We sell robotics kits to schools for contests played on floor mats. Teams are asking for a mecanum-wheel robot with a gripper arm, driven from a gamepad or by the pupils' own program.

1. Volume is 300 kits a year. The works cost should stay under 200 euros a kit, with tooling spread over five years.
2. It picks up smooth objects of up to 0.2 kg. They are 20 to 75 mm wide, at least 60 mm tall, and stand on the floor.
3. It raises them at least 100 mm in under a second and keeps them upright. The fingertips stay at least 100 mm ahead of the wheels at every height.
4. It drives at 0.5 m/s or more, and clears mat edges and cables 12 mm high.
5. It is at most 400 mm long with the arm down, 270 mm wide, and 250 mm high with the arm anywhere. Its mass without load is at most 1.6 kg.
6. One charge gives 30 minutes of play. One switch cuts all drives.
7. It belongs to our construction system, M4 screws on an 8 mm grid. Pupils must be able to bolt their own parts to the body and to the fingers.
8. At least five ports stay free for our plug-in modules, which have four-pin leads at 2.0 mm pitch.
9. Pupils assemble it with hand tools, without soldering or liquid glue. It may be stored at up to 45 °C.
10. We are a small maker of teaching equipment. We can call on the usual jobbing shops for machining, casting, plastics, printing, sheet, wood and rubber work, on a board assembler, and on catalogue suppliers of drives and fasteners.

**Design reasoning**

**What the contest asks of the machine**

The load is 0.2 kg, or 1.96 N, held well ahead of the wheels. I budget 1.38 kg for the robot, so 1.58 kg rolls. At the point of tipping, the two front wheels carry it all: 1.58 × 9.81 / 2 = 7.75 N each. Servo stall sizes the gear teeth, because pupils will block the arm by hand.

**Decisions**

1. **Wheels of 60 mm, for ground clearance.** A 25 mm gearmotor sits on each wheel's axis, and the front encoder boards reach 13.5 mm below it. A 50 mm wheel would leave 25 − 13.5 = 11.5 mm, under the 12 required. Turning the boards upward would leave 12.5, only 0.5 to spare, since the gearbox itself reaches 12.5 below the axis. A 60 mm wheel leaves 16.5 mm. At 200 rpm it runs at 0.63 m/s.

2. **Nine rollers that hand over without a bump.** The rollers stand at 45 degrees, with their pins at radius 24.1. Each barrel is 25 long, 11.8 thick in the middle and 8.9 at the ends. Halfway to the next roller the tyre's end still reaches 24.1 cos 20° + 8.84 sin 20° + 4.45 × 0.97 = 30.0 mm. Wheels of one hand stand on a diagonal, which gives sideways travel.

3. **Motors bolted straight to a folded deck.** Belts would let the motors stand elsewhere, but would add shafts and bearings. Here each coupler locks onto a motor shaft and the wheel screws onto the coupler. The price is a wheel overhung by 23 mm on the gearbox's own bearing. Where the shaft's flat begins, the weight gives 7.75 N × 21 mm / 5.2 mm³ = 31 MPa. The slanted rollers' sideways push, at most about 7.75 N at the wheel's rim, adds 7.75 × 30 / 5.2 = 45 MPa. Together that is 76 MPa, or about 150 at the notch of the flat, where plain steel bears some 200 in endless bending. Bearing wear stays open until the motor's maker gives a side-load limit. At the rated 0.1 N m the four wheels push with 4 × 0.1 / 0.03 = 13 N. Starting at 1.5 m/s² takes 1.58 × 1.5 = 2.4 N.

4. **A parallelogram to keep the load upright.** A single swinging arm would tilt the object by its whole travel. A wrist servo would cure that, but puts another 59 g at the arm's end and costs a third servo. Links of 112 mm between pivots, with 48 mm between the upper and lower pivots, do it with plain strips. From 56 degrees below level to 11 above, the rise is 112 × (sin 56° + sin 11°) = 114 mm.

5. **A gear pair between servo and arm.** The gripper does not rotate, so its load acts at the link's length: (0.2 + 0.17) × 9.81 × 0.112 = 0.41 N m, and the links add about 0.01. A 2 N m servo, rated at about a third of stall, could drive this directly at 0.65 N m. It would then carry the arm on its spline. A 24-tooth pinion on a 64-tooth gear gives 2 × 2.67 × 0.9 = 4.8 N m at stall and 1.6 rated. The arm turns on an M4 screw through both mast plates. The servo's 180 degrees become 67, covered in about half a second. Twenty teeth of module 1 would put the pinion's root at radius 8.65, exactly on the edge of the horn's screw holes, so I keep 24.

6. **An outer bearing for the pinion.** At stall a tooth carries 2 N m / 12 mm = 167 N. A nylon spacer on the pinion's far side runs in a drilled hole of the left mast plate. The servo's own bearing therefore takes only part of this load, and the hole sets the 44 mm centre distance. I estimate 25 MPa in the tooth, but 45 if one tip takes it all, and PETG yields at about 50. The hub's current limit for a blocked arm has to be worked out from this, then tested. The same 167 N can crush a fingertip in the open mesh, so before release a cover must close the gap between the mast plates there, front and back. Its shape has to be worked out round the swinging links and the gripper's lead, which hangs through the front gap.

7. **Two geared fingers on one servo.** Equal gears 24 mm apart swing the fingers as mirror images, which saves a servo. Each finger is cranked 45 degrees at 50 mm from its axis. The outer legs are parallel at a width of 2 × (12 + 50 sin 45° − 4.25) = 86 mm and lean inward on anything narrower, so they hook round the object. At rated torque each tip presses with 0.325 / 0.076 = 4.3 N. That holds 0.2 kg at rest if friction is at least 1.96 / 8.6 = 0.23; the lift's acceleration adds to this and has to be worked out. Smoother objects need about 1.3 N m, twice the servo's rating, for the seconds of a carry. Between bare fingers, smooth round objects under about 33 mm would slide back and lie loose when the tips close. A soft pad in the bend of each finger narrows this hollow to 18 mm. The pads reach back to 28 mm ahead of the fingers' axes. A 20 mm object that touches the housing has its middle at 19.5 + 10 = 29.5 mm, so it can't slip behind them. Flat-sided objects that reach the tips are still held by the bare metal there, which stands up to 2 mm further in than the pads. With their screws the two pads add 30 g to the arm.

8. **Weight behind the arm, and gentle starts.** The hub sits behind the mast and the battery hangs under the deck. With the load held out level, I estimate that the rear wheels lift at 2.1 m/s². The hub therefore ramps every start and stop at 1.5.

9. **One supply for six drives.** All stalled, they draw 4 × 2.2 + 4.8 × 6.2 / 7.4 / 0.9 = 13.3 A, so the pack, plug and fuse are 15 A types. The pack is two cells, 7.4 V and 2500 mAh. A slide switch cuts the rail through a transistor. The hub has eight module ports, two of them used.

10. **Leads that follow the lift.** The gripper's lead hangs in a 180 mm loop from a tie inside the mast; full lift takes 142. The tie keeps its pull off the plug. Motor leads rise through a grommet under the hub.

**How 300 kits a year are made**

- **Folded sheet:** deck, mast brackets and finger angles are 5052 aluminium, 1.52 thick, laser-cut and bent at 1.6 inside radius. This needs no tool of its own. The mast plates are the same sheet, flat.
- **Flat links, strip and fingers:** 6061-T6, which is harder and needs no bend. The arm's pivot holes are drilled to 4.1 and kept free of powder coat.
- **Gears and gripper body:** printed PETG. The cost aim speaks against six more moulds for parts used once per kit. The gears are printed flat, so that the layers run along the tooth load. PLA would soften too near the storage temperature.
- **Finger pads:** printed in soft TPE, 15 thick. One shape, turned over, fits both fingers and needs no mould.
- **Wheels:** 2,400 rims and 10,800 rollers a year justify moulds. One rim serves both halves of a wheel, so two rim moulds do for both hands. Rollers are TPE over a PA6 core.
- **Hub shells and module trays:** moulded ABS.
- **Couplers:** turned from brass hexagon bar.
- **Bought:** gearmotors, servos, battery, roller pins, sockets and fasteners. Only the front motors have encoders, which saves cost. The board assembler solders the leads onto the rear motors before they go into the kit.
- **Battery pad:** cut from self-adhesive foam sheet.

**Building and servicing it**

1. Fit the grommet, mast foot and motors to the open deck. Lead the wires up and thread the battery ties.
2. Screw the pads to the fingers. Build the gripper, then the arm lying on its left link.
3. Fit the lift servo with its pinion at the low end of travel. Close the mast round the arm with the timing marks facing.
4. Fit the pinion's outer bearing, then tighten the servo's ears.
5. Hang the upper link and bolt the mast to its foot.
6. Fit hub, modules and battery.
7. Lock the couplers on the motor shafts. Build each wheel face down, clicking the pins into the outer rim, and screw it to its coupler.
8. Plug in and tie the leads.

The battery ties release, and each wheel comes off with one screw.

**Check against the brief**

Guarding the pupils' fingertips at the lift gears is missed: the model still lacks the cover over the mesh, whose shape has to be worked out as decision 6 says.

- Volume: met by the processes chosen, with 300 × 8 / 52 = 46 printed pieces a week. Cost: not costed; quotes must settle it before release, with the moulds spread over 1,500 kits. Printed gears, shared rims, plain rear motors and a single grip servo serve it. The hub's moulds serve only 300 sets a year and weigh against it.
- Objects: width met, from the 18 mm hollow between the pads with the tips closed to 105 mm at the pads' inner bend when open. Height met, with the fingers about 41 mm above the floor and the pads' top at 57. Smooth 0.2 kg loads: to be tested, and only for short carries unless the pads, or the bare tips on flat sides, give a friction of more than 0.23 on them.
- Lift: met, 114 mm in about 0.5 s. The gripper stays level, but objects taller than about 80 mm would be top-heavy above the thin fingers alone. With the pads' top at 57 mm this begins at about 2 × 57 = 114 mm for round objects, but still at about 80 mm for flat-sided ones held by the bare tips; for these the pads must be lengthened over the tips, and whether tall objects stay upright is then to be tested. Reach ahead of the wheels: met, 113 mm at worst, with the arm down and the fingers wide open.
- Speed: met, 0.63 m/s unloaded; at 0.5 the wheels can still push with 0.2 × 0.35 × 4 / 0.03 = 9 N, over half the robot's weight. Clearance under the body: met, 16.5 mm. Whether the wheels climb a 12 mm edge is to be tested, once the grip that it takes is worked out.
- Size: met, 361 long, 243 wide, and about 220 high at the raised gripper's lead. Mass: 1.38 kg by estimate, to be weighed.
- Play time: to be tested. Four motors at rated torque take about 2.5 A, and I allow 1 A for the rest: 2.5 Ah / 3.5 A = 43 minutes.
- Switch: met, as all six drives hang on the rail that it cuts. The arm has no brake or spring, so it may sink when power is cut; if it drops under load, a spring must be added.
- Grid: met, on the fingers in full, as the pads repeat the holes that they cover, on the mast except round the lift servo and pinion, and on the deck with every second hole. Free ports: met, six.
- Driving by gamepad or own program: not shown. The receiver is drawn, but the hub's USB socket isn't in the model yet and must be added, and both ways tested.
- Hand assembly: met, with screws, clicked pins, ties and plugs. The battery's foam pad is self-adhesive, and the rear motors come with their leads soldered on. Storage at 45 °C: to be tested on the printed gears, and to be confirmed by the battery's supplier.

design.py (build123d, millimetres) builds the pieces and their assembly, and ends with product, the parts list, where each made piece names the folder of its shop programs. Its other words: bodies: what moves as one, the first standing still; joins: how the copies of a body hold; joints: a tree, each at 0 in the pose drawn; loops: pins that close a linkage; couples: gears, screws, belts and cables; rolls: how it runs on the floor; cables: drawn only; order: each copy with the way it comes from, and how far; show: about six seconds of the product at work; along: threaded on before the wire is fixed; yearly: how many are made in a year; spec: the ratings, loads, sizes and flows of such a product; drives: what moves each axis; tools: tool points with their payload. Part 1 of 3:

FILE: design.py
"""Mecanum-wheel robot with a parallelogram arm and a geared gripper. x forward, y to the robot's left, z up."""
from functools import cache
from math import acos, atan2, cos, degrees, dist, radians, sin, sqrt, tan

from build123d import *


# ---- Construction system
GRID = 8
HOLE = 4.4  # takes an M4 screw with the powder coat on
SHEET = 1.52
BEND_R = 1.6
BEND_OUT = BEND_R + SHEET
STRIP_W = 8.5
PLAY = 0.2  # of a printed or moulded fit
PIVOT_HOLE, END_PLAY = 4.1, 0.08  # the arm's pivots, drilled in a jig and kept free of powder
DRAFT = 1.5
WALL, INSIDE_R = 2, 0.6  # moulded walls and their inside corners
M3_CLEAR, M3_CORE, TAPPING_PILOT = 3.3, 2.5, 2.3
LEAD_IN = 0.3
DRILL_POINT = tan(radians(90 - 118 / 2))

# ---- Chassis
AXLE_Z = 30
DECK_Z = 49
UNDER_Z = DECK_Z - SHEET
DECK_L, DECK_W = 225, 165
WAIST_Y, WAIST_X, WAIST_SHOULDER = 61, 24, 73
NOTCH_X, NOTCH_Y, HORN_X, HORN_Y = 93, 40, 102, 49
FLANGE_X, FLANGE_DEPTH = 37, 31
FLANGE_COLUMNS = (41, 49, 57, 65)
FLANGE_END_COLUMN = 108.5
FLANGE_SLOT = (53, 14, 6)  # place, length, width
FLANGE_UPRIGHT_SLOT = (100.5, 12, HOLE)
STRAP_SLOT = (105, 65, 21, 4)  # x, y, length, width
LEAD_HOLE_AT = (0, -2 * GRID)  # under the hub
GROMMET_HOLE, GROMMET_BORE, GROMMET_D, GROMMET_LIP = 20, 15, 25, 2  # passes a six-pin JST PH plug
AXLE_X = 85
AXLE_DROP = DECK_Z - AXLE_Z

# ---- Gearmotor, 25 mm size
MOTOR_D, GEARBOX_L, CAN_D, CAN_L = 25, 21, 24.4, 30.5
MOTOR_BOSS_D, MOTOR_BOSS_H, MOTOR_SCREWS = 7, 2.5, 17
SHAFT_D, SHAFT_FLAT = 4, 1.5
SHAFT_L, SHAFT_FLAT_L = MOTOR_BOSS_H + 12, 10  # its end lies inside the coupler
MOTOR_L = GEARBOX_L + CAN_L
MOTOR_Y = DECK_W / 2 - SHEET
ENCODER_GAP, ENCODER_SOCKET_AT = 0.6, 10.5

# ---- Mecanum wheel; z is the axle, pointing outward from the wheel's middle
WHEEL_W = 30
ROLLERS, ROLLER_ANGLE = 9, 45
ROLLER_D, ROLLER_END_D, ROLLER_L = 11.8, 8.9, 25
ROLLER_R = AXLE_Z - ROLLER_D / 2
CORE_D, CORE_END_D, CORE_BORE, CORE_L = 5.6, 5, 2.2, 25.4
PIN_D, PIN_L, PIN_THROAT = 2, 32, 1.9  # a pin clicks through the throat of its seat and stays there
RIM_R, RIM_PARTING, RIM_FACE_R = 24.5, 10.6, 19
DRUM_R, DRUM_BORE_R, DRUM_DRAFT, WEB = 17.3, 15.2, 0.3, 2
LUG_SIZE, LUG_CLEAR = 4.3, 1  # the lugs stay this far inside the rollers' circle; play and the tyre's give take half of it
LUG_HEAD = (AXLE_Z - LUG_CLEAR - LUG_SIZE, 23, LUG_SIZE)  # radius, angle past its roller's middle, size
LUG_TAIL = (21.3, 50, 2.4)
LUG_FACE = CORE_L / 2 + PLAY
LUG_RELIEF_R, LUG_BLEND = 19, 3
RIM_GROOVE = (22.2, 12.4)  # outer radius and top
RIM_SCREW_R, RIM_SCREWS = 10, 3
GATE_ROOM = 0.6  # a cut gate stands up to 0.5 proud
RIM_PEG_R, RIM_PEG_D, RIM_PEG_ANGLE = 12.5, 3, 40  # three pegs of each rim enter the other
RIM_PEG_H = WEB - GATE_ROOM  # the gate on a peg's tip stays sunk in the other rim's web
CENTRE_TOP, CENTRE_SEAT, CENTRE_FLOOR, CENTRE_HUB_R = 12.5, 10.5, 1.5, 6.2
SPOKE_PAIRS, SPOKE_T, SPOKE_SPLAY = 5, 1.3, 17
CENTRE_ROUND = CENTRE_FLOOR / 2  # the inside corners between the spokes
COUPLER_AF = 11.113  # 7/16 inch hexagon bar
COUPLER_L, COUPLER_END, COUPLER_FACE_D = 27.5, 7.5, 10.8
SPIGOT_D, SPIGOT_L, SET_SCREW_L = 7.5, 5.8, 4
COUPLER_BORE_L, COUPLER_TAP_L, COUPLER_CORE_L, SET_SCREW_AT = 9, 9, 11.5, 4
WHEEL_Y = MOTOR_Y + SHAFT_L - COUPLER_BORE_L + COUPLER_L - COUPLER_END  # the coupler's bore stops on the shaft's end

# ---- Standard servo: z is the output's axis, the ears' underside is z = 0
SERVO_L, SERVO_W, SERVO_UP, SERVO_DOWN = 40.4, 20, 10, 26.7
SERVO_MID = -10.1
SERVO_EARS, EAR_T, EAR_PITCH = 54.5, 2.5, (49.5, 10)
SERVO_COVER_H, SERVO_BEVEL, SERVO_LEAD_Z = 6.5, (2.5, 1.6), -23.5
COLLAR_D, COLLAR_TOP, SPLINE_D, SPLINE_TOP = 13, 11.6, 5.9, 15.4  # 25-tooth spline
HORN_D, HORN_T, HORN_FACE, HORN_SCREW_R = 20, 2.5, 17, 7
HORN_BOSS_D, HORN_BOSS_H = 8, 1  # centres the gear
SERVO_WINDOW = (SERVO_L + 0.6, SERVO_W + 0.6)
EAR_HOLES = [(SERVO_MID + i * EAR_PITCH[0] / 2, j * EAR_PITCH[1] / 2) for i in (-1, 1) for j in (-1, 1)]

# ---- Mast
MAST_X, MAST_W = 10 * GRID, 3 * GRID
BRACKET_W, BRACKET_H, BRACKET_ROW, BRACKET_BORE, BRACKET_SLOT = 31.8, 29, 9, 8.2, 5.6
WEB_SLOT = 5.2
MAST_IN, MAST_OUT, LEG_IN = BRACKET_W / 2, BRACKET_W / 2 + SHEET, BRACKET_W / 2 - SHEET
MAST_ROWS, FOOT_ROW, PIVOT_ROW = 17, 2, 10
ROW_Z = [DECK_Z + BRACKET_ROW + row * GRID for row in range(MAST_ROWS)]
CAP_Z = ROW_Z[-1] + GRID + BRACKET_ROW
CROSS_L, CROSS_H = 58, 32
SLEEVE_D, SLEEVE_HOLE = 6, 6.1  # a nylon M3 spacer as a journal, and the drilled hole that it runs in

# ---- Gears and arm
MODULE, PRESSURE_ANGLE, BACKLASH, DEDENDUM, ROOT_ROUND = 1, 25, 0.25, 1.35, 0.35
GEAR_TEETH, PINION_TEETH = 64, 24
GEAR_W, PINION_W, GEAR_HOLE = 10, 10.4, 4.3
GEAR_PAD = 1.6  # under the right link; brings the teeth in line with the pinion's
TOOTH_LEAD, MARK_D, MARK_DEPTH, MARK_INSET = 0.6, 1.4, 0.6, 2.8  # bevel of the teeth's ends, and the timing marks
GEAR_RAYS, GEAR_WINDOW = 8, (20, 27, 4, 8)  # from radius, to radius, inner and outer width
LIFT_RATIO = GEAR_TEETH / PINION_TEETH
PIVOT_Z, UPPER_Z = ROW_Z[PIVOT_ROW], ROW_Z[-1]
PINION_Z = PIVOT_Z - MODULE * (GEAR_TEETH + PINION_TEETH) / 2
LINK_HOLES, WRIST_HOLES, GEAR_BOLT_R = 15, 7, 3 * GRID
LINK_L = (LINK_HOLES - 1) * GRID
ARM_ANGLE = -56
PINION_ANGLE = 90 - (ARM_ANGLE + 90) * LIFT_RATIO + 180 / PINION_TEETH
WRIST_X = MAST_X + LINK_L * cos(radians(ARM_ANGLE))
WRIST_Z = PIVOT_Z + LINK_L * sin(radians(ARM_ANGLE))
WRIST_TOP_Z = WRIST_Z + UPPER_Z - PIVOT_Z
RIGHT_SPACER, LEFT_SPACER, WRIST_SPACER, JOURNAL_L = 10, 7, 10, 10
UPPER_SPACER, THRUST_WASHER = 8, 0.5
RIGHT_LINK_Y = -MAST_IN + RIGHT_SPACER + END_PLAY + SHEET  # left faces: the right link's, in one plane with the upper link's
GEAR_Y = RIGHT_LINK_Y + GEAR_PAD + GEAR_W
LEFT_LINK_Y = GEAR_Y + SHEET
STRIP_Y = GEAR_Y - WRIST_SPACER

# ---- Gripper: the origin lies between the finger axes, under the housing
GRIP_AHEAD, GRIP_ABOVE = 23, 8.5
GRIP_X, GRIP_Z = WRIST_X + GRIP_AHEAD, WRIST_Z + GRIP_ABOVE
FINGER_MODULE, FINGER_TEETH = 1.2, 20
FINGER_Y = FINGER_MODULE * FINGER_TEETH / 2
HOUSING_L, HOUSING_W, HOUSING_H, HOUSING_BEVEL, EAR_SEAT = 61, 25.4, 16, 0.6, 14
HOUSING_Y = FINGER_Y + SERVO_MID
HOUSING_FLOOR, HEAD_POCKET, HORN_ROOM = 6.2, 3.6, 0.6
POST_NUT_Z, IDLER_NUT_Z = 12.6, 2.4
TAB_T, TAB_H, TAB_BACK = 6, 28.5, 4
TAB_BOLTS = (2 * GRID, 4 * GRID)
POST_X, POST_D, PLATE_GAP = 15, 9, 16
SLEEVE_SEAT = 1  # the two posts and the idler's axle stand this deep in housing and plate
POST_L = PLATE_GAP + 2 * SLEEVE_SEAT
REAR_POST_X = -14
FINGER_GEAR_H = 11
FINGER_GEAR_TOP = EAR_SEAT + EAR_T - HORN_FACE
FINGER_Z = FINGER_GEAR_TOP - FINGER_GEAR_H - SHEET
FINGER_BOLTS, FINGER_HOLES, FINGER_CRANK, FINGER_ANGLE = (18, 34), 4, 45, 25
FINGER_KNEE = FINGER_BOLTS[0] + FINGER_HOLES * GRID
FINGER_HUB_D, FINGER_BORE, GEAR_HUB_D = 21, 8.3, 8  # under the gear
PEG_D, PEG_BORE, PEG_H = 6, 6.3, 9.4  # the drive gear hangs on its horn, and this peg steadies it
IDLER_HUB_L = 4.4  # the idler stands on this hub, and stays clear of the housing when its nylon axle is screwed fast
PLATE_T, PLATE_R = 4, 7
ANGLE_LEG, ANGLE_ROW, ANGLE_HOLES = 12, 7.8, 3
FINGER_PAD_H = 15
# Outline of the soft pad in the left finger's coordinates. Its long face leaves a hollow of 18 between the closed fingers.
FINGER_PAD = ((27, -4.5), (27, -8.6), (58.2, -14.9), (66.4, -23.2), (72.8, -16.8), (51.8, 4.25), (38.2, 4.25), (38.2, -4.5))

# ---- Control hub: the origin lies in the middle of its underside
HUB_X, HUB_SPACER = -2 * GRID, 10
HUB_L, HUB_W, LEDGE_Z, HUB_H = 82, 114, 17, 28.5
ROOF_FRONT, ROOF_W, ROOF_CORNER, ROOF_BEVEL = 25.5, 76, 4.5, 3
HUB_FEET = [(i * 4 * GRID, j * 6 * GRID) for i in (-1, 1) for j in (-1, 1)]
HUB_POSTS = [(x, j * 29) for x in (-24, 16) for j in (-1, 1)]
BOARD_T, HUB_BOARD, HUB_BOARD_Z, POST_SEAT = 1.6, (76, 108), 7, 5
FOOT_BOSS_H, FOOT_FLOOR = 5, 1.2
HUB_BOARD_TOP = HUB_BOARD_Z + BOARD_T
PORTS = [(-24 + 7.2 * k, 44.5) for k in range(8)]
PORT_ROW = 31.5
ENCODER_PORTS = [(PORT_ROW, 26.9, 90), (PORT_ROW, -15.5, 270)]
MOTOR_PORTS = [(PORT_ROW, y) for y in (13.8, 5.7, -2.4, -28.6)]
HEADER_PITCH, HEADER_PIN, HEADER_OUT, HEADER_TAIL = 2.54, 0.64, 6, 3
SERVO_PORTS = [(PORT_ROW, -34.3 - HEADER_PITCH * k) for k in range(4)]
SERVO_HEADER = (PORT_ROW, (SERVO_PORTS[0][1] + SERVO_PORTS[-1][1]) / 2)
FRONT_WINDOW = (11, 80, -4)  # width, length, middle
POWER_FIELD = (14.5, -46.6, 23, 16, 0.6)  # x, y, length, width, depth
BOOT_BUTTON, POWER_SWITCH, BATTERY_PORT, T_PORT = (-21, -48), (-4.5, -47.5), (9, -48.5), (20, -46.6)
LAMPS = [(-14.3, -47.5), (33.5, 42)]
JACK_Y, JACK_AXIS, JACK_FRONT = -20, 6.5, 13.7
JACK_X = -HUB_BOARD[0] / 2 + JACK_FRONT
USB_Y = 27
SWITCH_TRAVEL, BUTTON_TRAVEL = 4, 0.3

# ---- Solder tails of the bought sockets and switches: (places, hole)
def in_line(count, pitch):
    return [((k - (count - 1) / 2) * pitch, 0) for k in range(count)]


TAILS = {
    "port": (in_line(4, 2), 0.8), "encoder": (in_line(6, 2.5), 1), "motor": (in_line(2, 2.5), 1),
    "servo": ([(x, y) for y, _ in in_line(4, HEADER_PITCH) for x, _ in in_line(3, HEADER_PITCH)], 1),
    "button": ([(x, y) for y in (2.25, -2.25) for x in (-3.25, 3.25)], 1.1), "switch": (in_line(3, 4.7), 1.6),
    "lamp": (in_line(2, 2.54), 0.9), "tee": ([(0, 3.3), (0, -3.3)], 2.5), "jack": ([(0, 0), (-6, 0)], 2.6),
    "hall": (in_line(6, 2), 0.8),
}
HUB_PARTS = {  # kind: places as (x, y, turn)
    "port": [(*p, 90) for p in PORTS], "encoder": ENCODER_PORTS,
    "motor": [*[(*p, 90) for p in MOTOR_PORTS], (*BATTERY_PORT, 0)], "servo": [(*SERVO_HEADER, 0)],
    "button": [(*BOOT_BUTTON, 90)], "switch": [(*POWER_SWITCH, 0)], "lamp": [(*p, 90) for p in LAMPS],
    "tee": [(*T_PORT, 0)], "jack": [(JACK_X, JACK_Y, 0)],
}

# ---- Modules in their trays
TRAY_X, TRAY_Y = 8 * GRID, 8 * GRID
TRAY_L, TRAY_W, TRAY_H, TRAY_R = 53, 29, 9, 6
TRAY_NOTCH = (16, 1.6)  # in the rim at each end: width, depth
MODULE_BOARD = (48, 24, 3.5)
MODULE_SCREWS = [(-GRID, -GRID), (-GRID, GRID)]
MODULE_SOCKET_X, KEY_X, RADIO_X = -19, (3.5, 17), 14.5
SIDE_TAILS = [*[(4, y) for y, _ in TAILS["port"][0]], (-2.5, 5), (-2.5, -5)]  # four contacts, two anchors
KEY_FEET = [(x, y) for y in (7, -7) for x in (-2.5, 2.5)]

# ---- Battery: two 18650 cells in a sleeve
PACK_L, PACK_W, PACK_T = 68, 37, 18.6
PACK_X, PACK_Y = -4, 36.8
PAD = (56, 32, 6.4)  # foam: length, width, thickness; keeps the hub's screw head off the cells
PACK_Z = UNDER_Z - PAD[2] - PACK_T / 2
TIE_X, TIE_HOLES, TIE_W, TIE_T = GRID, (GRID, 7 * GRID), 3.6, 1.2

# ---- Leads
SERVO_WIRE, LEAD_TIE = 1.4, (2.5, 1)  # the tie's width and thickness
MAST_TIE_Z = ROW_Z[12] + GRID / 2  # holds the gripper's lead inside the left upright

# ---- ISO fasteners
PAN_HEAD = {2.2: (4.2, 1.8), 2.9: (5.5, 2.4), 3: (5.6, 2.4), 4: (8, 3.1)}  # diameter, height
BUTTON_HEAD, TOOTHED_WASHER = (7.6, 2.2), (8, 0.9)  # M4: diameter, height
NUT = {3: (5.5, 2.4, 4), 4: (7, 3.2, 5)}  # across flats, height, height with nylon ring
BASE = (Align.CENTER, Align.CENTER, Align.MIN)
TOP = (Align.CENTER, Align.CENTER, Align.MAX)
QUARTERS = [(1, 1), (-1, 1), (-1, -1), (1, -1)]


def polar(radius, angle):
    return radius * cos(radians(angle)), radius * sin(radians(angle))


def hexagon(across_flats, turn=0):
    with BuildSketch() as sketch:
        RegularPolygon(across_flats / 2, 6, major_radius=False, rotation=turn)
    return sketch.sketch


def pocket(outline, floor, mouth):
    """The room of a pocket that opens upward, with a lead-in at its mouth."""
    with BuildPart() as room:
        extrude(Pos(0, 0, floor) * outline, mouth - floor)
        extrude(Pos(0, 0, mouth - LEAD_IN) * outline, LEAD_IN, taper=-45)
    return room.part


# ======== Sheet metal
def deck_holes():
    """Every second place of the grid, wherever the deck has room round it."""
    def room(x, y):
        return not (x < FLANGE_X and y > WAIST_Y - HOLE + max(x - WAIST_X, 0)) and not (x > NOTCH_X - HOLE and y < HORN_Y - 1)
    places = [(i * GRID, j * GRID) for j in range(-9, 10) for i in range(-12, 13) if (i + j) % 2 == 0]
    return [(x, y) for x, y in places if room(abs(x), abs(y)) and dist((x, y), LEAD_HOLE_AT) > (GROMMET_D + HOLE) / 2]


def deck_sketch():
    """The flat of the deck, up to where its bends begin."""
    edge, end = DECK_W / 2 - BEND_OUT, DECK_L / 2
    quarter = [(NOTCH_X, NOTCH_Y), (HORN_X, HORN_Y), (end, HORN_Y), (end, edge), (FLANGE_X, edge), (FLANGE_X, WAIST_SHOULDER), (WAIST_X, WAIST_Y)]
    with BuildSketch() as deck:
        Polygon(*[(i * x, j * y) for i, j in QUARTERS for x, y in quarter[::i * j]], align=None)
        fillet([v for v in deck.vertices() if abs(v.Y) < edge - 1], 4)
        with Locations(*deck_holes()):
            Circle(HOLE / 2, mode=Mode.SUBTRACT)
        with Locations(*[(i * STRAP_SLOT[0], j * STRAP_SLOT[1]) for i, j in QUARTERS]):
            SlotOverall(*STRAP_SLOT[2:], rotation=90, mode=Mode.SUBTRACT)
        with Locations(LEAD_HOLE_AT):
            Circle(GROMMET_HOLE / 2, mode=Mode.SUBTRACT)
    return deck.sketch


def flanges_sketch():
    """The two flanges of one side, from where their bend ends; y is the height above the deck's top."""
    axle = -AXLE_DROP
    small = [(x, axle + row * GRID) for x in FLANGE_COLUMNS[1:] for row in (-1, 1)]
    small += [(x, axle + row * GRID) for x in (FLANGE_COLUMNS[0], FLANGE_END_COLUMN) for row in (-1, 0, 1)]
    with BuildSketch() as flange:
        with Locations((FLANGE_X, -BEND_OUT)):
            Rectangle(DECK_L / 2 - FLANGE_X, FLANGE_DEPTH - BEND_OUT, align=(Align.MIN, Align.MAX))
        fillet(flange.vertices().group_by(Axis.Y)[0], 3)
        with Locations(*small):
            Circle(HOLE / 2, mode=Mode.SUBTRACT)
        with Locations((FLANGE_SLOT[0], axle)):
            SlotOverall(*FLANGE_SLOT[1:], mode=Mode.SUBTRACT)
        with Locations((FLANGE_UPRIGHT_SLOT[0], axle)):
            SlotOverall(*FLANGE_UPRIGHT_SLOT[1:], rotation=90, mode=Mode.SUBTRACT)
        with Locations((AXLE_X, axle)):  # face of a 25 mm gearmotor: boss 7, two M3 at 17
            Circle(MOTOR_BOSS_D / 2 + PLAY, mode=Mode.SUBTRACT)
            with GridLocations(0, MOTOR_SCREWS, 1, 2):
                Circle(1.7, mode=Mode.SUBTRACT)
        mirror(about=Plane.YZ)
    return flange.sketch


def bend_sketch(y, z, toward):
    """Section of a square bend about (y, z), in the quarter that `toward` points to."""
    with BuildSketch(Plane.YZ) as bend:
        with Locations((y, z)):
            Circle(BEND_OUT)
            Circle(BEND_R, mode=Mode.SUBTRACT)
        with Locations((y + toward[0] * BEND_OUT / 2, z + toward[1] * BEND_OUT / 2)):
            Rectangle(BEND_OUT, BEND_OUT, mode=Mode.INTERSECT)
    return bend.sketch


def make_chassis():
    with BuildPart() as chassis:
        extrude(deck_sketch(), SHEET, dir=(0, 0, -1))
        for j in (-1, 1):
            extrude(Plane.XZ.offset(-j * DECK_W / 2) * flanges_sketch(), SHEET, dir=(0, -j, 0))
        for i, j in QUARTERS:
            extrude(Pos(i * FLANGE_X) * bend_sketch(j * (DECK_W / 2 - BEND_OUT), -BEND_OUT, (j, 1)), DECK_L / 2 - FLANGE_X, dir=(i, 0, 0))
    return chassis.part


def bracket_web_sketch():
    with BuildSketch() as web:
        Rectangle(MAST_W, BRACKET_W - 2 * BEND_OUT)
        with GridLocations(2 * GRID, GRID, 2, 3):
            Circle(HOLE / 2, mode=Mode.SUBTRACT)
        with GridLocations(0, 2 * GRID, 1, 2):
            SlotOverall(WEB_SLOT, HOLE, rotation=90, mode=Mode.SUBTRACT)
        Circle(BRACKET_BORE / 2, mode=Mode.SUBTRACT)
    return web.sketch


def bracket_leg_sketch():
    """One leg; y is the height above the web's outside."""
    with BuildSketch() as leg:
        with Locations((0, BEND_OUT)):
            Rectangle(MAST_W, BRACKET_H - BEND_OUT, align=(Align.CENTER, Align.MIN))
        fillet(leg.vertices().group_by(Axis.Y)[-1], 1.5)
        with Locations((0, BRACKET_ROW + GRID)):
            with GridLocations(GRID, GRID, 3, 3):
                Circle(HOLE / 2, mode=Mode.SUBTRACT)
        with Locations((0, BRACKET_ROW + (BRACKET_SLOT - HOLE) / 2)):
            SlotOverall(BRACKET_SLOT, HOLE, rotation=90, mode=Mode.SUBTRACT)
    return leg.sketch


def make_u_bracket():
    with BuildPart() as bracket:
        extrude(bracket_web_sketch(), SHEET)
        for j in (-1, 1):
            extrude(Plane.XZ.offset(-j * MAST_IN) * bracket_leg_sketch(), SHEET, dir=(0, -j, 0))
            extrude(bend_sketch(j * (MAST_IN - BEND_OUT), BEND_OUT, (j, -1)), MAST_W / 2, both=True)
    return bracket.part


def upright(with_window):
    """The origin is the lift servo's axis; the rows of holes stop short of it."""
    rows, axle = [z - PINION_Z for z in ROW_Z], (0, PIVOT_Z - PINION_Z)
    grid = [(i * GRID, y) for i in (-1, 0, 1) for y in rows if abs(y) > (CROSS_H / 2 if with_window else GRID)]
    with BuildPart() as plate:
        with BuildSketch() as outline:
            with Locations((0, (rows[0] + rows[-1]) / 2)):
                Rectangle(MAST_W, MAST_ROWS * GRID)
            if with_window:
                with Locations((SERVO_MID, 0)):
                    Rectangle(CROSS_L, CROSS_H)
            fillet(outline.vertices(), 1.5)
            with Locations(*[at for at in grid if at != axle]):
                Circle(HOLE / 2, mode=Mode.SUBTRACT)
            with Locations(axle):
                Circle(PIVOT_HOLE / 2, mode=Mode.SUBTRACT)
            if with_window:  # standard servo: case 40.4 x 20, ear holes on 49.5 x 10
                with Locations((SERVO_MID, 0)):
                    RectangleRounded(*SERVO_WINDOW, 0.8, mode=Mode.SUBTRACT)
                with Locations(*EAR_HOLES):
                    Circle(HOLE / 2, mode=Mode.SUBTRACT)
            else:
                Circle(SLEEVE_HOLE / 2, mode=Mode.SUBTRACT)
        extrude(amount=SHEET)
    return plate.part


def make_right_upright():
    return upright(True)


def make_left_upright():
    return upright(False)


def strip(holes):
    """One row of holes along x, the first at the origin. The two at the ends are pivots."""
    length = (holes - 1) * GRID
    with BuildPart() as plate:
        with BuildSketch():
            with Locations((length / 2, 0)):
                SlotCenterToCenter(length, STRIP_W)
                with GridLocations(GRID, 0, holes - 2, 1):
                    Circle(HOLE / 2, mode=Mode.SUBTRACT)
                with GridLocations(length, 0, 2, 1):
                    Circle(PIVOT_HOLE / 2, mode=Mode.SUBTRACT)
        extrude(amount=SHEET)
    return plate.part


def make_link():
    return strip(LINK_HOLES)


def make_wrist_strip():
    return strip(WRIST_HOLES)


def make_finger():
    """The origin is the axis that the finger swings about. Two screws through its hub take the torque from the gear."""
    with BuildPart() as finger:
        with BuildSketch() as outline:
            Circle(FINGER_HUB_D / 2)
            with Locations((FINGER_KNEE, 0)):
                for length, turn in ((FINGER_KNEE, 180), (FINGER_HOLES * GRID, -FINGER_CRANK)):
                    with Locations(polar(length / 2, turn)):
                        SlotCenterToCenter(length, STRIP_W, rotation=turn)
            fillet([v for v in outline.vertices() if 0 < v.X < FINGER_HUB_D / 2], 3)
            with Locations((FINGER_KNEE, 0)):
                with Locations((0, 0), *[polar((k + 1) * GRID, turn) for turn in (180, -FINGER_CRANK) for k in range(FINGER_HOLES)]):
                    Circle(HOLE / 2, mode=Mode.SUBTRACT)
            Circle(FINGER_BORE / 2, mode=Mode.SUBTRACT)
            with GridLocations(0, 2 * HORN_SCREW_R, 1, 2):  # 25T disc horn: M3 on a circle of 14
                Circle(M3_CLEAR / 2, mode=Mode.SUBTRACT)
        extrude(amount=SHEET)
    return finger.part


def angle_leg_sketch():
    """One leg; y runs from the outer corner."""
    with BuildSketch() as leg:
        with Locations((0, BEND_OUT)):
            Rectangle(ANGLE_HOLES * GRID, ANGLE_LEG - BEND_OUT, align=(Align.CENTER, Align.MIN))
        fillet(leg.vertices().group_by(Axis.Y)[-1], 1.5)
        with Locations((0, ANGLE_ROW)):
            with GridLocations(GRID, 0, ANGLE_HOLES, 1):
                Circle(HOLE / 2, mode=Mode.SUBTRACT)
    return leg.sketch


def make_finger_angle():
    with BuildPart() as angle:
        extrude(angle_leg_sketch(), SHEET)
        extrude(Plane.XZ * angle_leg_sketch(), SHEET, dir=(0, 1, 0))
        extrude(bend_sketch(BEND_OUT, BEND_OUT, (-1, -1)), ANGLE_HOLES * GRID / 2, both=True)
    return angle.part


# ======== Printed gears and gripper
def gear_sketch(teeth, module=MODULE, phase=0):
    """Involute teeth with round roots, each flank an arc through its foot, pitch and tip points; a tooth stands at `phase`."""
    pitch = module * teeth / 2
    base, root, tip = pitch * cos(radians(PRESSURE_ANGLE)), pitch - DEDENDUM * module, pitch + module

    def half(radius):
        roll = lambda r: degrees(tan(acos(base / r)) - acos(base / r))
        return 90 / teeth - degrees(BACKLASH / 4 / pitch) + roll(pitch) - roll(radius)

    start = max(base, root + ROOT_ROUND)
    with BuildSketch() as gear:
        with BuildLine():
            for k in range(teeth):
                at = phase + k * 360 / teeth
                for side in (-1, 1):
                    ThreePointArc(*[polar(r, at + side * half(r)) for r in (start, pitch, tip)])
                Line(polar(tip, at - half(tip)), polar(tip, at + half(tip)))
                ThreePointArc(polar(start, at + half(start)), polar(root, at + 180 / teeth), polar(start, at + 360 / teeth - half(start)))
        make_face()
    return gear.sketch


def lift_teeth(teeth, width, mark_angle, mark_z):
    """Toothed disc with the teeth's ends bevelled at its upper face, where they slide into mesh, and a timing mark."""
    pitch = MODULE * teeth / 2
    tip = pitch + MODULE
    with BuildPart() as disc:
        extrude(gear_sketch(teeth), width)
        with BuildSketch(Plane.XZ):
            Polygon((tip - TOOTH_LEAD, width), (tip + TOOTH_LEAD, width), (tip + TOOTH_LEAD, width - 2 * TOOTH_LEAD), align=None)
        revolve(axis=Axis.Z, mode=Mode.SUBTRACT)
        with Locations((*polar(pitch - MARK_INSET, mark_angle), mark_z)):
            Cylinder(MARK_D / 2, 2 * MARK_DEPTH, mode=Mode.SUBTRACT)
    return disc.part


def make_arm_gear():
    """z = 0 is its left face, and the links lie along x. With the arm lowered its mark faces the pinion's, behind a hole of the left upright."""
    near, far, narrow, wide = GEAR_WINDOW
    top = GEAR_W + GEAR_PAD
    with BuildPart() as gear:
        add(lift_teeth(GEAR_TEETH, GEAR_W, -90 - ARM_ANGLE, 0))
        with BuildSketch(Plane.XY.offset(GEAR_W)):
            with Locations((GEAR_BOLT_R / 2, 0)):
                SlotCenterToCenter(GEAR_BOLT_R, STRIP_W)
        extrude(amount=GEAR_PAD)
        with BuildSketch() as windows:
            with PolarLocations(0, GEAR_RAYS, 180 / GEAR_RAYS):
                Polygon((near, -narrow / 2), (far, -wide / 2), (far, wide / 2), (near, narrow / 2), align=None)
            fillet(windows.vertices(), 0.8)
            for ring in (1, 2, 3):
                with PolarLocations(ring * GRID, GEAR_RAYS):
                    Circle(GEAR_HOLE / 2)
        extrude(amount=top, mode=Mode.SUBTRACT)
        with Locations(Rot(180, 0, 0)):
            CounterSinkHole(PIVOT_HOLE / 2, PIVOT_HOLE / 2 + LEAD_IN, counter_sink_angle=90)
    return gear.part


def horn_seat():
    """Room for the horn's boss, above the face z = 0 that lies on the horn."""
    radius, depth = (HORN_BOSS_D + PLAY) / 2, HORN_BOSS_H + PLAY
    with BuildPart() as seat:
        Cylinder(radius, depth, align=BASE)
        Cone(radius + LEAD_IN, radius, LEAD_IN, align=BASE)
    return seat.part


def make_lift_pinion():
    """z = 0 lies on the horn, which is put on with the servo at the low end of its travel."""
    with BuildPart() as pinion:
        add(lift_teeth(PINION_TEETH, PINION_W, PINION_ANGLE - 90, PINION_W))
        add(horn_seat(), mode=Mode.SUBTRACT)
        with GridLocations(HORN_SCREW_R, 0, 3, 1):  # 25T disc horn: M3 on a circle of 14
            Hole(M3_CLEAR / 2)
    return pinion.part


def finger_gear(hub, bore, screw_hole):
    """The finger lies against z = 0, centred by the gear's hub."""
    with BuildPart() as gear:
        extrude(gear_sketch(FINGER_TEETH, FINGER_MODULE, 90 / FINGER_TEETH), FINGER_GEAR_H)
        Cylinder(GEAR_HUB_D / 2, hub, align=TOP)
        with Locations(Location((0, 0, -hub), (180, 0, 0))):
            CounterSinkHole(bore / 2, bore / 2 + LEAD_IN, counter_sink_angle=90)
        with GridLocations(0, 2 * HORN_SCREW_R, 1, 2):
            Hole(screw_hole / 2)
    return gear.part


def make_drive_gear():
    with BuildPart() as gear:
        add(finger_gear(SHEET, PEG_BORE, M3_CLEAR))
        with Locations(Location((0, 0, FINGER_GEAR_H), (180, 0, 0))):
            add(horn_seat(), mode=Mode.SUBTRACT)
    return gear.part


def make_idler_gear():
    return finger_gear(IDLER_HUB_L, SLEEVE_HOLE, TAPPING_PILOT)


def sleeve_seat():
    """Room for the end of a post or of the idler's axle, under the face z = 0."""
    radius = (SLEEVE_D + PLAY) / 2
    with BuildPart() as seat:
        Cylinder(radius, SLEEVE_SEAT, align=TOP)
        Cone(radius, radius + LEAD_IN, LEAD_IN, align=TOP)
    return seat.part


SLEEVES = [(POST_X, 0), (REAR_POST_X, 0), (0, -FINGER_Y)]


def make_gripper_housing():
    with BuildPart() as housing:
        with BuildSketch() as outline:
            with Locations((0, HOUSING_Y)):
                RectangleRounded(HOUSING_W, HOUSING_L, 2.5)
            with Locations((POST_X - POST_D / 2, 0)):
                SlotCenterToCenter(POST_D, POST_D)
            fillet([v for v in outline.vertices() if abs(v.X - HOUSING_W / 2) < 0.1 and abs(v.Y) < POST_D], 2)
            with Locations((REAR_POST_X, 0)):
                Circle(POST_D / 2 - 0.5)
        extrude(amount=HOUSING_H)
        chamfer(housing.faces().sort_by(Axis.Z)[-1].edges(), HOUSING_BEVEL)
        with BuildSketch(Plane.XZ.offset(-STRIP_Y)) as tab:
            with Locations((-GRIP_AHEAD - TAB_BACK, 0)):
                Rectangle(GRIP_AHEAD + TAB_BACK - HOUSING_W / 2 + 1, TAB_H, align=(Align.MIN, Align.MIN))
            fillet(tab.vertices().group_by(Axis.Y)[-1], 2)
            with Locations(*[(-GRIP_AHEAD, z - GRIP_ABOVE) for z in TAB_BOLTS]):
                Circle(GEAR_HOLE / 2, mode=Mode.SUBTRACT)
        extrude(amount=-TAB_T)
        # seat of a standard servo, shaft down
        for floor, mouth, length in ((EAR_SEAT, HOUSING_H, SERVO_EARS + 0.8), (HOUSING_FLOOR, EAR_SEAT, SERVO_WINDOW[0])):
            with BuildSketch(mode=Mode.PRIVATE) as seat:
                with Locations((0, HOUSING_Y)):
                    RectangleRounded(SERVO_WINDOW[1], length, 0.8)
            add(pocket(seat.sketch, floor, mouth), mode=Mode.SUBTRACT)
        with Locations((0, FINGER_Y)):
            Cylinder(HORN_D / 2 + HORN_ROOM, HOUSING_FLOOR, align=BASE, mode=Mode.SUBTRACT)
        with Locations((0, FINGER_Y + SERVO_MID / 2 - 2, HOUSING_FLOOR)):  # room for the servo's gear cover
            Box(COLLAR_D - 1, COLLAR_D + 1, 2, align=TOP, mode=Mode.SUBTRACT)
        with Locations(*[(y, FINGER_Y + x) for x, y in EAR_HOLES]):
            Hole(GEAR_HOLE / 2)
            Cylinder(PAN_HEAD[4][0] / 2 + PLAY, HEAD_POCKET, align=BASE, mode=Mode.SUBTRACT)
        # trapped nuts of the front post and the idler's axle, and the rear post's pilot hole
        add(pocket(Pos(POST_X) * hexagon(NUT[3][0] + PLAY, 30), POST_NUT_Z, HOUSING_H), mode=Mode.SUBTRACT)
        add(pocket(Pos(0, -FINGER_Y) * hexagon(NUT[3][0] + PLAY), IDLER_NUT_Z, HOUSING_FLOOR), mode=Mode.SUBTRACT)
        with Locations((POST_X, 0), (0, -FINGER_Y)):
            Hole(M3_CLEAR / 2)
        with Locations((REAR_POST_X, 0)):
            Cylinder(TAPPING_PILOT / 2, 10, align=BASE, mode=Mode.SUBTRACT)
        with Locations(*[Location((*at, 0), (180, 0, 0)) for at in SLEEVES]):
            add(sleeve_seat(), mode=Mode.SUBTRACT)
    return housing.part


def make_gripper_plate():
    """Lower bearing plate; z = 0 is its upper face."""
    with BuildPart() as plate:
        with BuildSketch() as outline:
            SlotCenterToCenter(2 * FINGER_Y, 2 * PLATE_R, rotation=90)
            with Locations(((POST_X + REAR_POST_X) / 2, 0)):
                SlotCenterToCenter(POST_X - REAR_POST_X, POST_D)
            fillet([v for v in outline.vertices() if abs(abs(v.X) - PLATE_R) < 0.1 and abs(v.Y) < POST_D], 5)
        extrude(amount=-PLATE_T)
        with Locations((0, FINGER_Y)):  # the drive gear's journal
            Cylinder(PEG_D / 2, PEG_H, align=BASE)
        chamfer(plate.faces().sort_by(Axis.Z)[-1].edges(), LEAD_IN)
        with Locations(*SLEEVES):
            add(sleeve_seat(), mode=Mode.SUBTRACT)
        with Locations(Location((POST_X, 0, -PLATE_T), (180, 0, 0)), Location((0, -FINGER_Y, -PLATE_T), (180, 0, 0))):
            CounterSinkHole(M3_CLEAR / 2, 3.36, counter_sink_angle=90)
        with Locations(Location((REAR_POST_X, 0, -PLATE_T), (180, 0, 0))):
            CounterBoreHole(M3_CLEAR / 2, 3, PLATE_T / 2)
    return plate.part


def make_finger_pad():
    """Lies on the finger and repeats its holes. Turned over, it fits the other finger."""
    with BuildPart() as pad:
        with BuildSketch() as outline:
            Polygon(*FINGER_PAD, align=None)
            fillet(outline.vertices(), 1)
            with Locations((FINGER_KNEE, 0)):
                with Locations((-GRID, 0), (0, 0), *[polar(k * GRID, -FINGER_CRANK) for k in (1, 2, 3)]):
                    Circle(HOLE / 2, mode=Mode.SUBTRACT)
        extrude(amount=FINGER_PAD_H)
    return pad.part


# ======== Wheels
def roller_plane(hand=1):
    """The first roller's middle, with z along its pin."""
    return Plane((ROLLER_R, 0, 0), (1, 0, 0), (0, *polar(1, 90 - hand * ROLLER_ANGLE)))


def rim_blank():
    """Dished disc with nine teardrop lugs, widest at the parting."""
    top = WHEEL_W / 2
    head, tail = (Vector(*polar(r, angle), RIM_PARTING) for r, angle, _ in (LUG_HEAD, LUG_TAIL))
    span = (tail - head).length
    lean = degrees(acos((LUG_HEAD[2] - LUG_TAIL[2]) / span))
    with BuildPart() as lug:
        with BuildSketch(Plane(head, tail - head, (tail - head).cross(Vector(0, 0, 1)))):
            with BuildLine():
                big = CenterArc((0, 0), LUG_HEAD[2], lean, 180 - lean)
                small = CenterArc((span, 0), LUG_TAIL[2], 0, lean)
                Line(big @ 0, small @ 1)
                Line(big @ 1, small @ 0)
            make_face()
        revolve(axis=Axis(head, tail - head))
    with BuildPart() as blank:
        with BuildSketch(Plane.XZ):
            with BuildLine():
                lip = (DRUM_BORE_R + DRUM_DRAFT, CENTRE_TOP)
                Polyline((RIM_R, RIM_PARTING), (DRUM_R + DRUM_DRAFT, RIM_PARTING), (DRUM_R, 0), (0, 0), (0, WEB), (DRUM_BORE_R, WEB), lip)
                TangentArc((RIM_FACE_R, top), lip, tangent=(-1, 0))
                TangentArc((RIM_FACE_R, top), (RIM_R, RIM_PARTING), tangent=(1, 0))
            make_face()
        revolve(axis=Axis.Z)
        with PolarLocations(0, ROLLERS):
            add(lug.part)
        fillet([e for e in blank.edges().filter_by(GeomType.BSPLINE) if e.center().Z > RIM_PARTING + 0.05], LUG_BLEND)
        with PolarLocations(RIM_PEG_R, RIM_SCREWS, RIM_PEG_ANGLE):
            Cylinder(RIM_PEG_D / 2, RIM_PEG_H, align=TOP)
        chamfer(blank.edges().group_by(Axis.Z)[0], LEAD_IN)
    return blank.part


def rim_groove():
    """Cores out the rim and its lugs from the hidden side."""
    outer, top = RIM_GROOVE
    with BuildPart() as groove:
        with BuildSketch(Plane.XZ) as section:
            Polygon((DRUM_R + DRUM_DRAFT, WEB), (outer + DRUM_DRAFT, WEB), (outer, top), (DRUM_R + 2 * DRUM_DRAFT, top), align=None)
            fillet(section.vertices().group_by(Axis.Y)[-1], 1.2)
        revolve(axis=Axis.Z)
    return groove.part


def roller_room():
    """What the rim leaves free for the end of one roller and its pin, open toward the wheel's middle."""
    slant = lambda along, across: Vector(polar(along, 90 - ROLLER_ANGLE)) + Vector(polar(across, 180 - ROLLER_ANGLE))
    apex, flank, foot = slant(LUG_FACE, ROLLER_END_D / 2 + 0.4), slant(0, ROLLER_D / 2 + 1.2), slant(LUG_FACE, -ROLLER_D / 2 - 1)
    seat, throat, end, start = PIN_D / 2, PIN_THROAT / 2, PIN_L / 2 + 0.1, LUG_FACE - 1
    heel = slant(end, -seat - 0.05)
    with BuildPart() as room:
        with BuildSketch(roller_plane().offset(start - ROLLER_D)):  # the pin's slot, drafted
            Polygon((-throat, 0), (throat, 0), (throat + 2 * DRUM_DRAFT, ROLLER_D), (-throat - 2 * DRUM_DRAFT, ROLLER_D), align=None)
        extrude(amount=end - start + ROLLER_D)
        with BuildSketch(Plane.YZ.offset(ROLLER_R - PIN_D)):
            Polygon(heel, slant(end, 0), slant(start, 0), (slant(start, 0).X, foot.Y), (heel.X + 0.15, foot.Y), align=None)
        extrude(amount=2 * PIN_D, mode=Mode.INTERSECT)
        with BuildSketch(roller_plane().offset(start)):
            Circle(seat)
        extrude(amount=end - start)
        with BuildSketch(Plane.YZ.offset(LUG_RELIEF_R)):
            Polygon(foot, apex, flank, align=None)
        extrude(amount=AXLE_Z - LUG_RELIEF_R + 1)
    return room.part


@cache
def make_rim_a():
    """Two of these, back to back, make a wheel."""
    with BuildPart() as rim:
        add(rim_blank())
        add(rim_groove(), mode=Mode.SUBTRACT)
        with PolarLocations(0, ROLLERS):
            add(roller_room(), mode=Mode.SUBTRACT)
        add(pocket(hexagon(COUPLER_AF + PLAY), 0, WEB), mode=Mode.SUBTRACT)
        with PolarLocations(RIM_PEG_R, RIM_SCREWS, -RIM_PEG_ANGLE):
            Cylinder((RIM_PEG_D + PLAY) / 2, WEB, align=BASE, mode=Mode.SUBTRACT)
        with PolarLocations(RIM_SCREW_R, RIM_SCREWS):
            Cylinder(1.25, WEB, align=BASE, mode=Mode.SUBTRACT)
    return rim.part


def make_rim_b():
    with BuildPart() as rim:
        add(mirror(make_rim_a(), Plane.XZ, mode=Mode.PRIVATE))
    return rim.part


def centre_boss():
    """Takes a rim screw. Its round foot runs out into the wheel centre's floor, z = 0."""
    foot, top = 2.5, 2.35
    with BuildPart() as boss:
        Cylinder(foot + CENTRE_ROUND + 0.1, CENTRE_FLOOR / 2, align=TOP)
        Cone(foot, top, CENTRE_SEAT - WEB - CENTRE_FLOOR - 0.8, align=BASE)
        fillet(boss.edges().filter_by(GeomType.CIRCLE).sort_by(SortBy.RADIUS)[1], CENTRE_ROUND)
    return boss.part


def make_wheel_centre():
    edge, floor = DRUM_BORE_R - 0.1, WEB + CENTRE_FLOOR
    with BuildPart() as centre:
        with BuildSketch(Plane.XZ):
            Polygon((0, WEB), (edge, WEB), (edge + DRUM_DRAFT, CENTRE_TOP), (edge - 1.1, CENTRE_TOP), (edge - 1.4, floor),
                    (CENTRE_HUB_R + 0.2, floor), (CENTRE_HUB_R, CENTRE_SEAT), (0, CENTRE_SEAT), align=None)
        revolve(axis=Axis.Z)
        for k in range(SPOKE_PAIRS):
            for side in (-1, 1):
                with BuildSketch(Plane.XY.offset(CENTRE_SEAT)):
                    with Locations(Rot(0, 0, k * 360 / SPOKE_PAIRS) * Pos(CENTRE_HUB_R - 1, side * 1.3) * Rot(0, 0, side * SPOKE_SPLAY)):
                        Rectangle(edge - CENTRE_HUB_R + 0.1, SPOKE_T, align=(Align.MIN, Align.CENTER))
                extrude(amount=floor - CENTRE_SEAT, taper=-1)
        roots = centre.faces().filter_by(Plane.XY).group_by(Axis.Z)[1].edges()
        spoke_ends = centre.edges().filter_by(GeomType.LINE, reverse=True).filter_by_position(Axis.Z, floor + 1, CENTRE_SEAT - 1)
        fillet(roots + spoke_ends, CENTRE_ROUND)
        with Locations((0, 0, floor)):
            with PolarLocations(RIM_SCREW_R, RIM_SCREWS):
                add(centre_boss())
        with Locations((0, 0, WEB)):
            with PolarLocations(RIM_SCREW_R, RIM_SCREWS):
                Cylinder(0.85, 6.1, align=BASE, mode=Mode.SUBTRACT)
            Cone((SPIGOT_D + PLAY) / 2 + 0.06, (SPIGOT_D + PLAY) / 2, COUPLER_END - WEB, align=BASE, mode=Mode.SUBTRACT)
        Hole(M3_CLEAR / 2)
    return centre.part


def make_roller_core():
    """Thickest in the middle, which locks the tyre on."""
    with BuildPart() as core:
        with BuildSketch(Plane.XZ):
            Polygon((CORE_BORE / 2 + 0.12, -CORE_L / 2), (CORE_END_D / 2, -CORE_L / 2), (CORE_D / 2, 0), (CORE_END_D / 2, CORE_L / 2),
                    (CORE_BORE / 2 + 0.12, CORE_L / 2), (CORE_BORE / 2, 0), align=None)
        revolve(axis=Axis.Z)
    return core.part


def make_roller_tyre():
    """The barrel follows the wheel's circle."""
    end = ROLLER_L / 2
    bore = (CORE_D - (CORE_D - CORE_END_D) * ROLLER_L / CORE_L) / 2
    with BuildPart() as tyre:
        with BuildSketch(Plane.XZ):
            with BuildLine():
                ThreePointArc((ROLLER_END_D / 2, -end), (ROLLER_D / 2, 0), (ROLLER_END_D / 2, end))
                Polyline((ROLLER_END_D / 2, end), (bore, end), (CORE_D / 2, 0), (bore, -end), (ROLLER_END_D / 2, -end))
            make_face()
        revolve(axis=Axis.Z)
    return tyre.part


def make_coupler():
    """z = 0 is the motor's end. The bore takes a 4 mm D shaft, whose flat faces +y, and stops on its end. The hexagon drives both rims."""
    corner, end, shoulder, spigot = COUPLER_AF / sqrt(3) + 0.1, COUPLER_L, COUPLER_L - SPIGOT_L, SPIGOT_D / 2
    face, core, core_l = COUPLER_FACE_D / 2, M3_CORE / 2, COUPLER_CORE_L
    with BuildPart() as coupler:
        extrude(hexagon(COUPLER_AF), end)
        with BuildSketch(Plane.XZ):
            Polygon((SHAFT_D / 2 + LEAD_IN, 0), (face, 0), (corner, corner - face),
                    (corner, shoulder - corner + face), (face, shoulder), (spigot, shoulder), (spigot, end - LEAD_IN), (spigot - LEAD_IN, end),
                    (1.5 + LEAD_IN, end), (1.5, end - LEAD_IN), (1.5, end - COUPLER_TAP_L), (core, end - COUPLER_TAP_L), (core, end - core_l),
                    (0, end - core_l - core * DRILL_POINT), (0, COUPLER_BORE_L), (SHAFT_D / 2, COUPLER_BORE_L), (SHAFT_D / 2, LEAD_IN), align=None)
        revolve(axis=Axis.Z, mode=Mode.INTERSECT)
        with Locations(Location((0, 0, SET_SCREW_AT), (-90, 0, 0))):
            Cylinder(1.5, corner, align=BASE, mode=Mode.SUBTRACT)
    return coupler.part


# ======== Control hub and modules
def hub_body(inset):
    """The cover's outside, or with the wall as inset the room in it."""
    rear, front, side = -HUB_L / 2 + inset, ROOF_FRONT - inset, ROOF_W / 2 - inset
    with BuildPart() as body:
        with BuildSketch():
            RectangleRounded(HUB_L - 2 * inset, HUB_W - 2 * inset, 3.5 - inset)
        extrude(amount=LEDGE_Z - inset, taper=DRAFT)
        if inset:
            fillet(body.faces().sort_by(Axis.Z)[-1].edges(), INSIDE_R)
        else:
            chamfer(body.faces().sort_by(Axis.Z)[-1].edges(), 0.8)
        with BuildSketch() as roof:
            with Locations(((rear + front) / 2, 0)):
                Rectangle(front - rear, 2 * side)
            chamfer(roof.vertices(), ROOF_CORNER - 0.6 * inset)
        extrude(amount=HUB_H - inset, taper=DRAFT)
        chamfer(body.faces().sort_by(Axis.Z)[-1].edges(), ROOF_BEVEL - 0.6 * inset)
    return body.part


def rear_openings():
    """Section of the two openings in the hub's rear wall, as (y, z)."""
    with BuildSketch() as openings:
        with Locations((JACK_Y, HUB_BOARD_TOP + JACK_AXIS)):
            Circle(4.4)
        with Locations((USB_Y, HUB_BOARD_TOP + 1.7)):  # takes the grip of a USB-C plug
            RectangleRounded(12.6, 7, 2.5)
    return openings.sketch

def make_hub_cover():
    with BuildPart() as cover:
        add(hub_body(0))
        add(hub_body(WALL), mode=Mode.SUBTRACT)
        with BuildSketch(Plane.XY.offset(HUB_H)):  # recess for the label
            add(cover.faces().sort_by(Axis.Z)[-1].moved(Pos(0, 0, -HUB_H)))
            offset(amount=-1, kind=Kind.INTERSECTION)
        extrude(amount=-0.3, mode=Mode.SUBTRACT)
        with BuildSketch(Plane.XY.offset(LEDGE_Z)):
            with Locations(POWER_FIELD[:2]):
                RectangleRounded(*POWER_FIELD[2:4], 2)
        extrude(amount=-POWER_FIELD[4], mode=Mode.SUBTRACT)
        with BuildSketch(Plane.XY.offset(LEDGE_Z)):
            with Locations(*PORTS):
                Rectangle(5.6, 10.6)
            with Locations((PORT_ROW, FRONT_WINDOW[2])):
                RectangleRounded(*FRONT_WINDOW[:2], 1)
            with Locations(BOOT_BUTTON):
                Circle(3.3)
            with Locations(*LAMPS):
                Circle(1.65)
            with Locations(POWER_SWITCH):
                Rectangle(SWITCH_TRAVEL + 5, 4.4)
            with Locations(BATTERY_PORT):
                Rectangle(8.2, 6.6)
            with Locations(T_PORT):
                RectangleRounded(8.2, 13.8, 1)
        extrude(amount=-WALL, mode=Mode.SUBTRACT)
        extrude(Plane.YZ.offset(-HUB_L / 2) * rear_openings(), WALL + 1, mode=Mode.SUBTRACT)
        with Locations(*[(x, y, HUB_BOARD_TOP) for x, y in HUB_POSTS]):  # bosses that hold the board down
            Cone(2.75, 3.05, HUB_H - WALL - HUB_BOARD_TOP, align=BASE)
            Cone(1.17, 1.02, HUB_H - WALL - HUB_BOARD_TOP, align=BASE, mode=Mode.SUBTRACT)
    return cover.part


def make_hub_base():
    """Lies inside the cover's rim."""
    length, width = HUB_L - 2 * WALL - 2 * PLAY, HUB_W - 2 * WALL - 2 * PLAY
    with BuildPart() as base:
        with BuildSketch():
            RectangleRounded(length, width, 1.5)
        extrude(amount=4, taper=DRAFT)
        with BuildSketch(Plane.XY.offset(WALL)):
            RectangleRounded(length - 3.4, width - 3.4, 1)
        extrude(amount=2, taper=-DRAFT, mode=Mode.SUBTRACT)
        fillet(base.faces().filter_by(Plane.XY).sort_by(Axis.Z)[1].edges(), INSIDE_R)
        with Locations(*HUB_POSTS):
            Cone(5, 4.8, HUB_BOARD_Z, align=BASE)
            Cone(3.3, 3.15, POST_SEAT, align=BASE, mode=Mode.SUBTRACT)
            Hole(1.6)
        with Locations(*HUB_FEET):  # on the 8 mm grid
            Cone(5.6, 5.45, FOOT_BOSS_H, align=BASE)
            Hole(HOLE / 2)
        with BuildSketch(Plane.XY.offset(FOOT_FLOOR)):  # pockets for M4 nuts, which the board keeps in
            with Locations(*HUB_FEET):
                add(hexagon(NUT[4][0] + PLAY))
        extrude(amount=FOOT_BOSS_H - FOOT_FLOOR, taper=-1, mode=Mode.SUBTRACT)
    return base.part


def make_hub_board():
    with BuildPart() as board:
        with BuildSketch():
            RectangleRounded(*HUB_BOARD, 2)
            with Locations(*HUB_POSTS):
                Circle(1.6, mode=Mode.SUBTRACT)
            for kind, places in HUB_PARTS.items():
                with Locations(*[Location((x, y), turn) * Pos(*tail) for x, y, turn in places for tail in TAILS[kind][0]]):
                    Circle(TAILS[kind][1] / 2, mode=Mode.SUBTRACT)
        extrude(amount=BOARD_T)
    return board.part


def tray_body():
    with BuildPart() as body:
        with BuildSketch(Plane.XY.offset(TRAY_H)):
            RectangleRounded(TRAY_L, TRAY_W, TRAY_R)
        extrude(amount=-TRAY_H, taper=DRAFT)
        fillet(body.faces().sort_by(Axis.Z)[0].edges(), 1)
    return body.part


def tray_room():
    """The hollow, and the notches in the rim."""
    with BuildPart() as room:
        with BuildSketch(Plane.XY.offset(TRAY_H)):
            RectangleRounded(TRAY_L - 2 * WALL, TRAY_W - 2 * WALL, TRAY_R - WALL)
        extrude(amount=WALL - TRAY_H, taper=DRAFT)
        fillet(room.faces().sort_by(Axis.Z)[0].edges(), INSIDE_R)
        with BuildSketch(Plane.XY.offset(TRAY_H)):
            Rectangle(TRAY_L + WALL, TRAY_NOTCH[0])
        extrude(amount=-TRAY_NOTCH[1], taper=10)
        add(tray_body(), mode=Mode.INTERSECT)
    return room.part


def make_module_tray():
    seat = TRAY_H - BOARD_T
    with BuildPart() as tray:
        add(tray_body())
        add(tray_room(), mode=Mode.SUBTRACT)
        with BuildSketch(Plane.XY.offset(seat)):  # ribs under the board
            with Locations(*[(x, 0) for x in (MODULE_SOCKET_X, MODULE_SCREWS[0][0], *KEY_X)]):
                Rectangle(1.1, TRAY_W - WALL)
        extrude(amount=WALL - seat, taper=-0.8)
        with Locations(*[(x, y, WALL) for x, y in MODULE_SCREWS]):
            Cone(3.6, 3.45, seat - WALL, align=BASE)
        with Locations(*MODULE_SCREWS):
            Cone(HOLE / 2 - 0.05, HOLE / 2 + 0.05, seat, align=BASE, mode=Mode.SUBTRACT)
    return tray.part


def module_board():
    with BuildPart() as board:
        with BuildSketch():
            RectangleRounded(*MODULE_BOARD)
            with Locations(*MODULE_SCREWS):
                Circle(GEAR_HOLE / 2, mode=Mode.SUBTRACT)
        extrude(amount=BOARD_T)
    return board.part


def make_button_board():
    return module_board()


def make_receiver_board():
    return module_board()


def make_battery_pad():
    with BuildPart() as pad:
        with BuildSketch():
            RectangleRounded(*PAD[:2], 2)
        extrude(amount=PAD[2])
    return pad.part


# ======== Bought: fasteners
def shank(d, length, point):
    with BuildPart() as part:
        Cylinder(d / 2, length, align=TOP)
        chamfer(part.edges().sort_by(Axis.Z)[0], *point)
    return part.part


def make_pan_screw(d, length):
    """ISO 7045, or a tapping screw with the same head."""
    across, high = PAN_HEAD[d]
    with BuildPart() as screw:
        with BuildSketch(Plane.XZ):
            with BuildLine():
                Polyline((0.22 * across, high), (0, high), (0, 0), (across / 2, 0), (across / 2, 0.35 * high))
                TangentArc((0.22 * across, high), (across / 2, 0.35 * high), tangent=polar(1, -8))
            make_face()
        revolve(axis=Axis.Z)
        add(shank(d, length, (0.12 * d,)))
        with BuildSketch(Plane.XY.offset(high)):
            Rectangle(0.52 * across, 0.12 * across)
            Rectangle(0.12 * across, 0.52 * across)
        extrude(amount=-0.65 * high, mode=Mode.SUBTRACT)
    return screw.part


def make_countersunk_screw(length):
    """ISO 10642 M3."""
    with BuildPart() as screw:
        add(shank(3, length, (0.3,)))
        Cone(1.5, 3.36, 1.86, align=TOP)
        extrude(hexagon(2), -1.3, mode=Mode.SUBTRACT)
    return screw.part


def make_button_screw(length):
    """ISO 7380 M4."""
    across, high = BUTTON_HEAD
    with BuildPart() as screw:
        with BuildSketch(Plane.XZ):
            with BuildLine():
                Polyline((0.2 * across, high), (0, high), (0, 0), (across / 2, 0), (across / 2, 0.15 * high))
                TangentArc((0.2 * across, high), (across / 2, 0.15 * high), tangent=polar(1, -20))
            make_face()
        revolve(axis=Axis.Z)
        add(shank(4, length, (0.48,)))
        extrude(Pos(0, 0, high) * hexagon(2.5), -1.6, mode=Mode.SUBTRACT)
    return screw.part


def make_set_screw():
    """ISO 4026 M3."""
    with BuildPart() as screw:
        add(shank(3, SET_SCREW_L, (0.36,)))
        extrude(hexagon(1.5), -1.5, mode=Mode.SUBTRACT)
    return screw.part


def make_nut(d, locking=False):
    """ISO 4032, or ISO 10511 with its nylon ring."""
    flats, high, over_ring = NUT[d]
    corner, bevel = flats / sqrt(3) + 0.01, 0.06 * flats
    with BuildPart() as nut:
        extrude(hexagon(flats), high)
        with BuildSketch(Plane.XZ):
            Polygon((0, 0), (flats / 2 - 0.05, 0), (corner, bevel), (corner, high - bevel), (flats / 2 - 0.05, high), (0, high), align=None)
        revolve(axis=Axis.Z, mode=Mode.INTERSECT)
        if locking:
            Cylinder(0.47 * flats, over_ring, align=BASE)
            fillet(nut.edges().sort_by(Axis.Z)[-1], 0.5)
        Hole(d / 2)
    return nut.part


def make_toothed_nut():
    """M4 on a captive toothed washer, which keeps it from turning where no spanner has room."""
    across, high = TOOTHED_WASHER
    with BuildPart() as nut:
        Cylinder(across / 2, high, align=BASE)
        with PolarLocations(across / 2, 10):
            Box(1.4, 1, high, align=BASE, mode=Mode.SUBTRACT)
        Hole(2)
        with Locations((0, 0, high)):
            add(make_nut(4))
    return nut.part


def make_grommet():
    """z = 0 is the deck's top."""
    with BuildPart() as grommet:
        with Locations((0, 0, GROMMET_LIP / 2), (0, 0, -SHEET - GROMMET_LIP / 2)):
            Cylinder(GROMMET_D / 2, GROMMET_LIP)
        fillet(grommet.edges().filter_by(GeomType.CIRCLE), 0.8)
        Cylinder(GROMMET_HOLE / 2, SHEET, align=TOP)
        Hole(GROMMET_BORE / 2)
    return grommet.part


def make_sleeve(outside, bore, length):
    """Round spacer or washer."""
    with BuildPart() as sleeve:
        Cylinder(outside / 2, length, align=BASE)
        if length > 1:
            chamfer(sleeve.edges().filter_by(GeomType.CIRCLE), 0.2)
        Hole(bore / 2)
    return sleeve.part


def make_roller_pin():
    with BuildPart() as pin:
        Cylinder(PIN_D / 2, PIN_L, align=BASE)
        chamfer(pin.edges().filter_by(GeomType.CIRCLE), 0.2)
    return pin.part


def make_battery_tie():
    """Round the pack and through two holes of the deck; the origin lies on the deck's top."""
    near, far = TIE_HOLES[0] - TIE_T / 2, TIE_HOLES[1] + TIE_T / 2
    cell, low = PACK_T / 2, PACK_Z - DECK_Z

    def loop(grow):
        with BuildSketch() as outline:
            with Locations((PACK_Y, low)):
                SlotOverall(PACK_W + 2 * grow, PACK_T + 2 * grow)
            with Locations(((near + far) / 2, (grow - SHEET - 1) / 2)):
                Rectangle(far - near - 2 * (TIE_T - grow), SHEET + 1 + grow)
            make_hull()
        return outline.sketch

    with BuildPart() as tie:
        with BuildSketch(Plane.YZ):
            add(loop(TIE_T))
            add(loop(0), mode=Mode.SUBTRACT)
        extrude(amount=TIE_W / 2, both=True)
        with Locations((0, PACK_Y - cell, low - cell - 0.1)):
            Box(6.2, 6.4, 4.6, align=TOP)
    return tie.part


def make_lead_tie():
    with BuildPart() as tie:
        Cylinder(4.6, LEAD_TIE[0])
        with Locations((0, 5.4)):
            Box(4.4, 3.4, 4.4)
        Hole(3.6)
    return tie.part
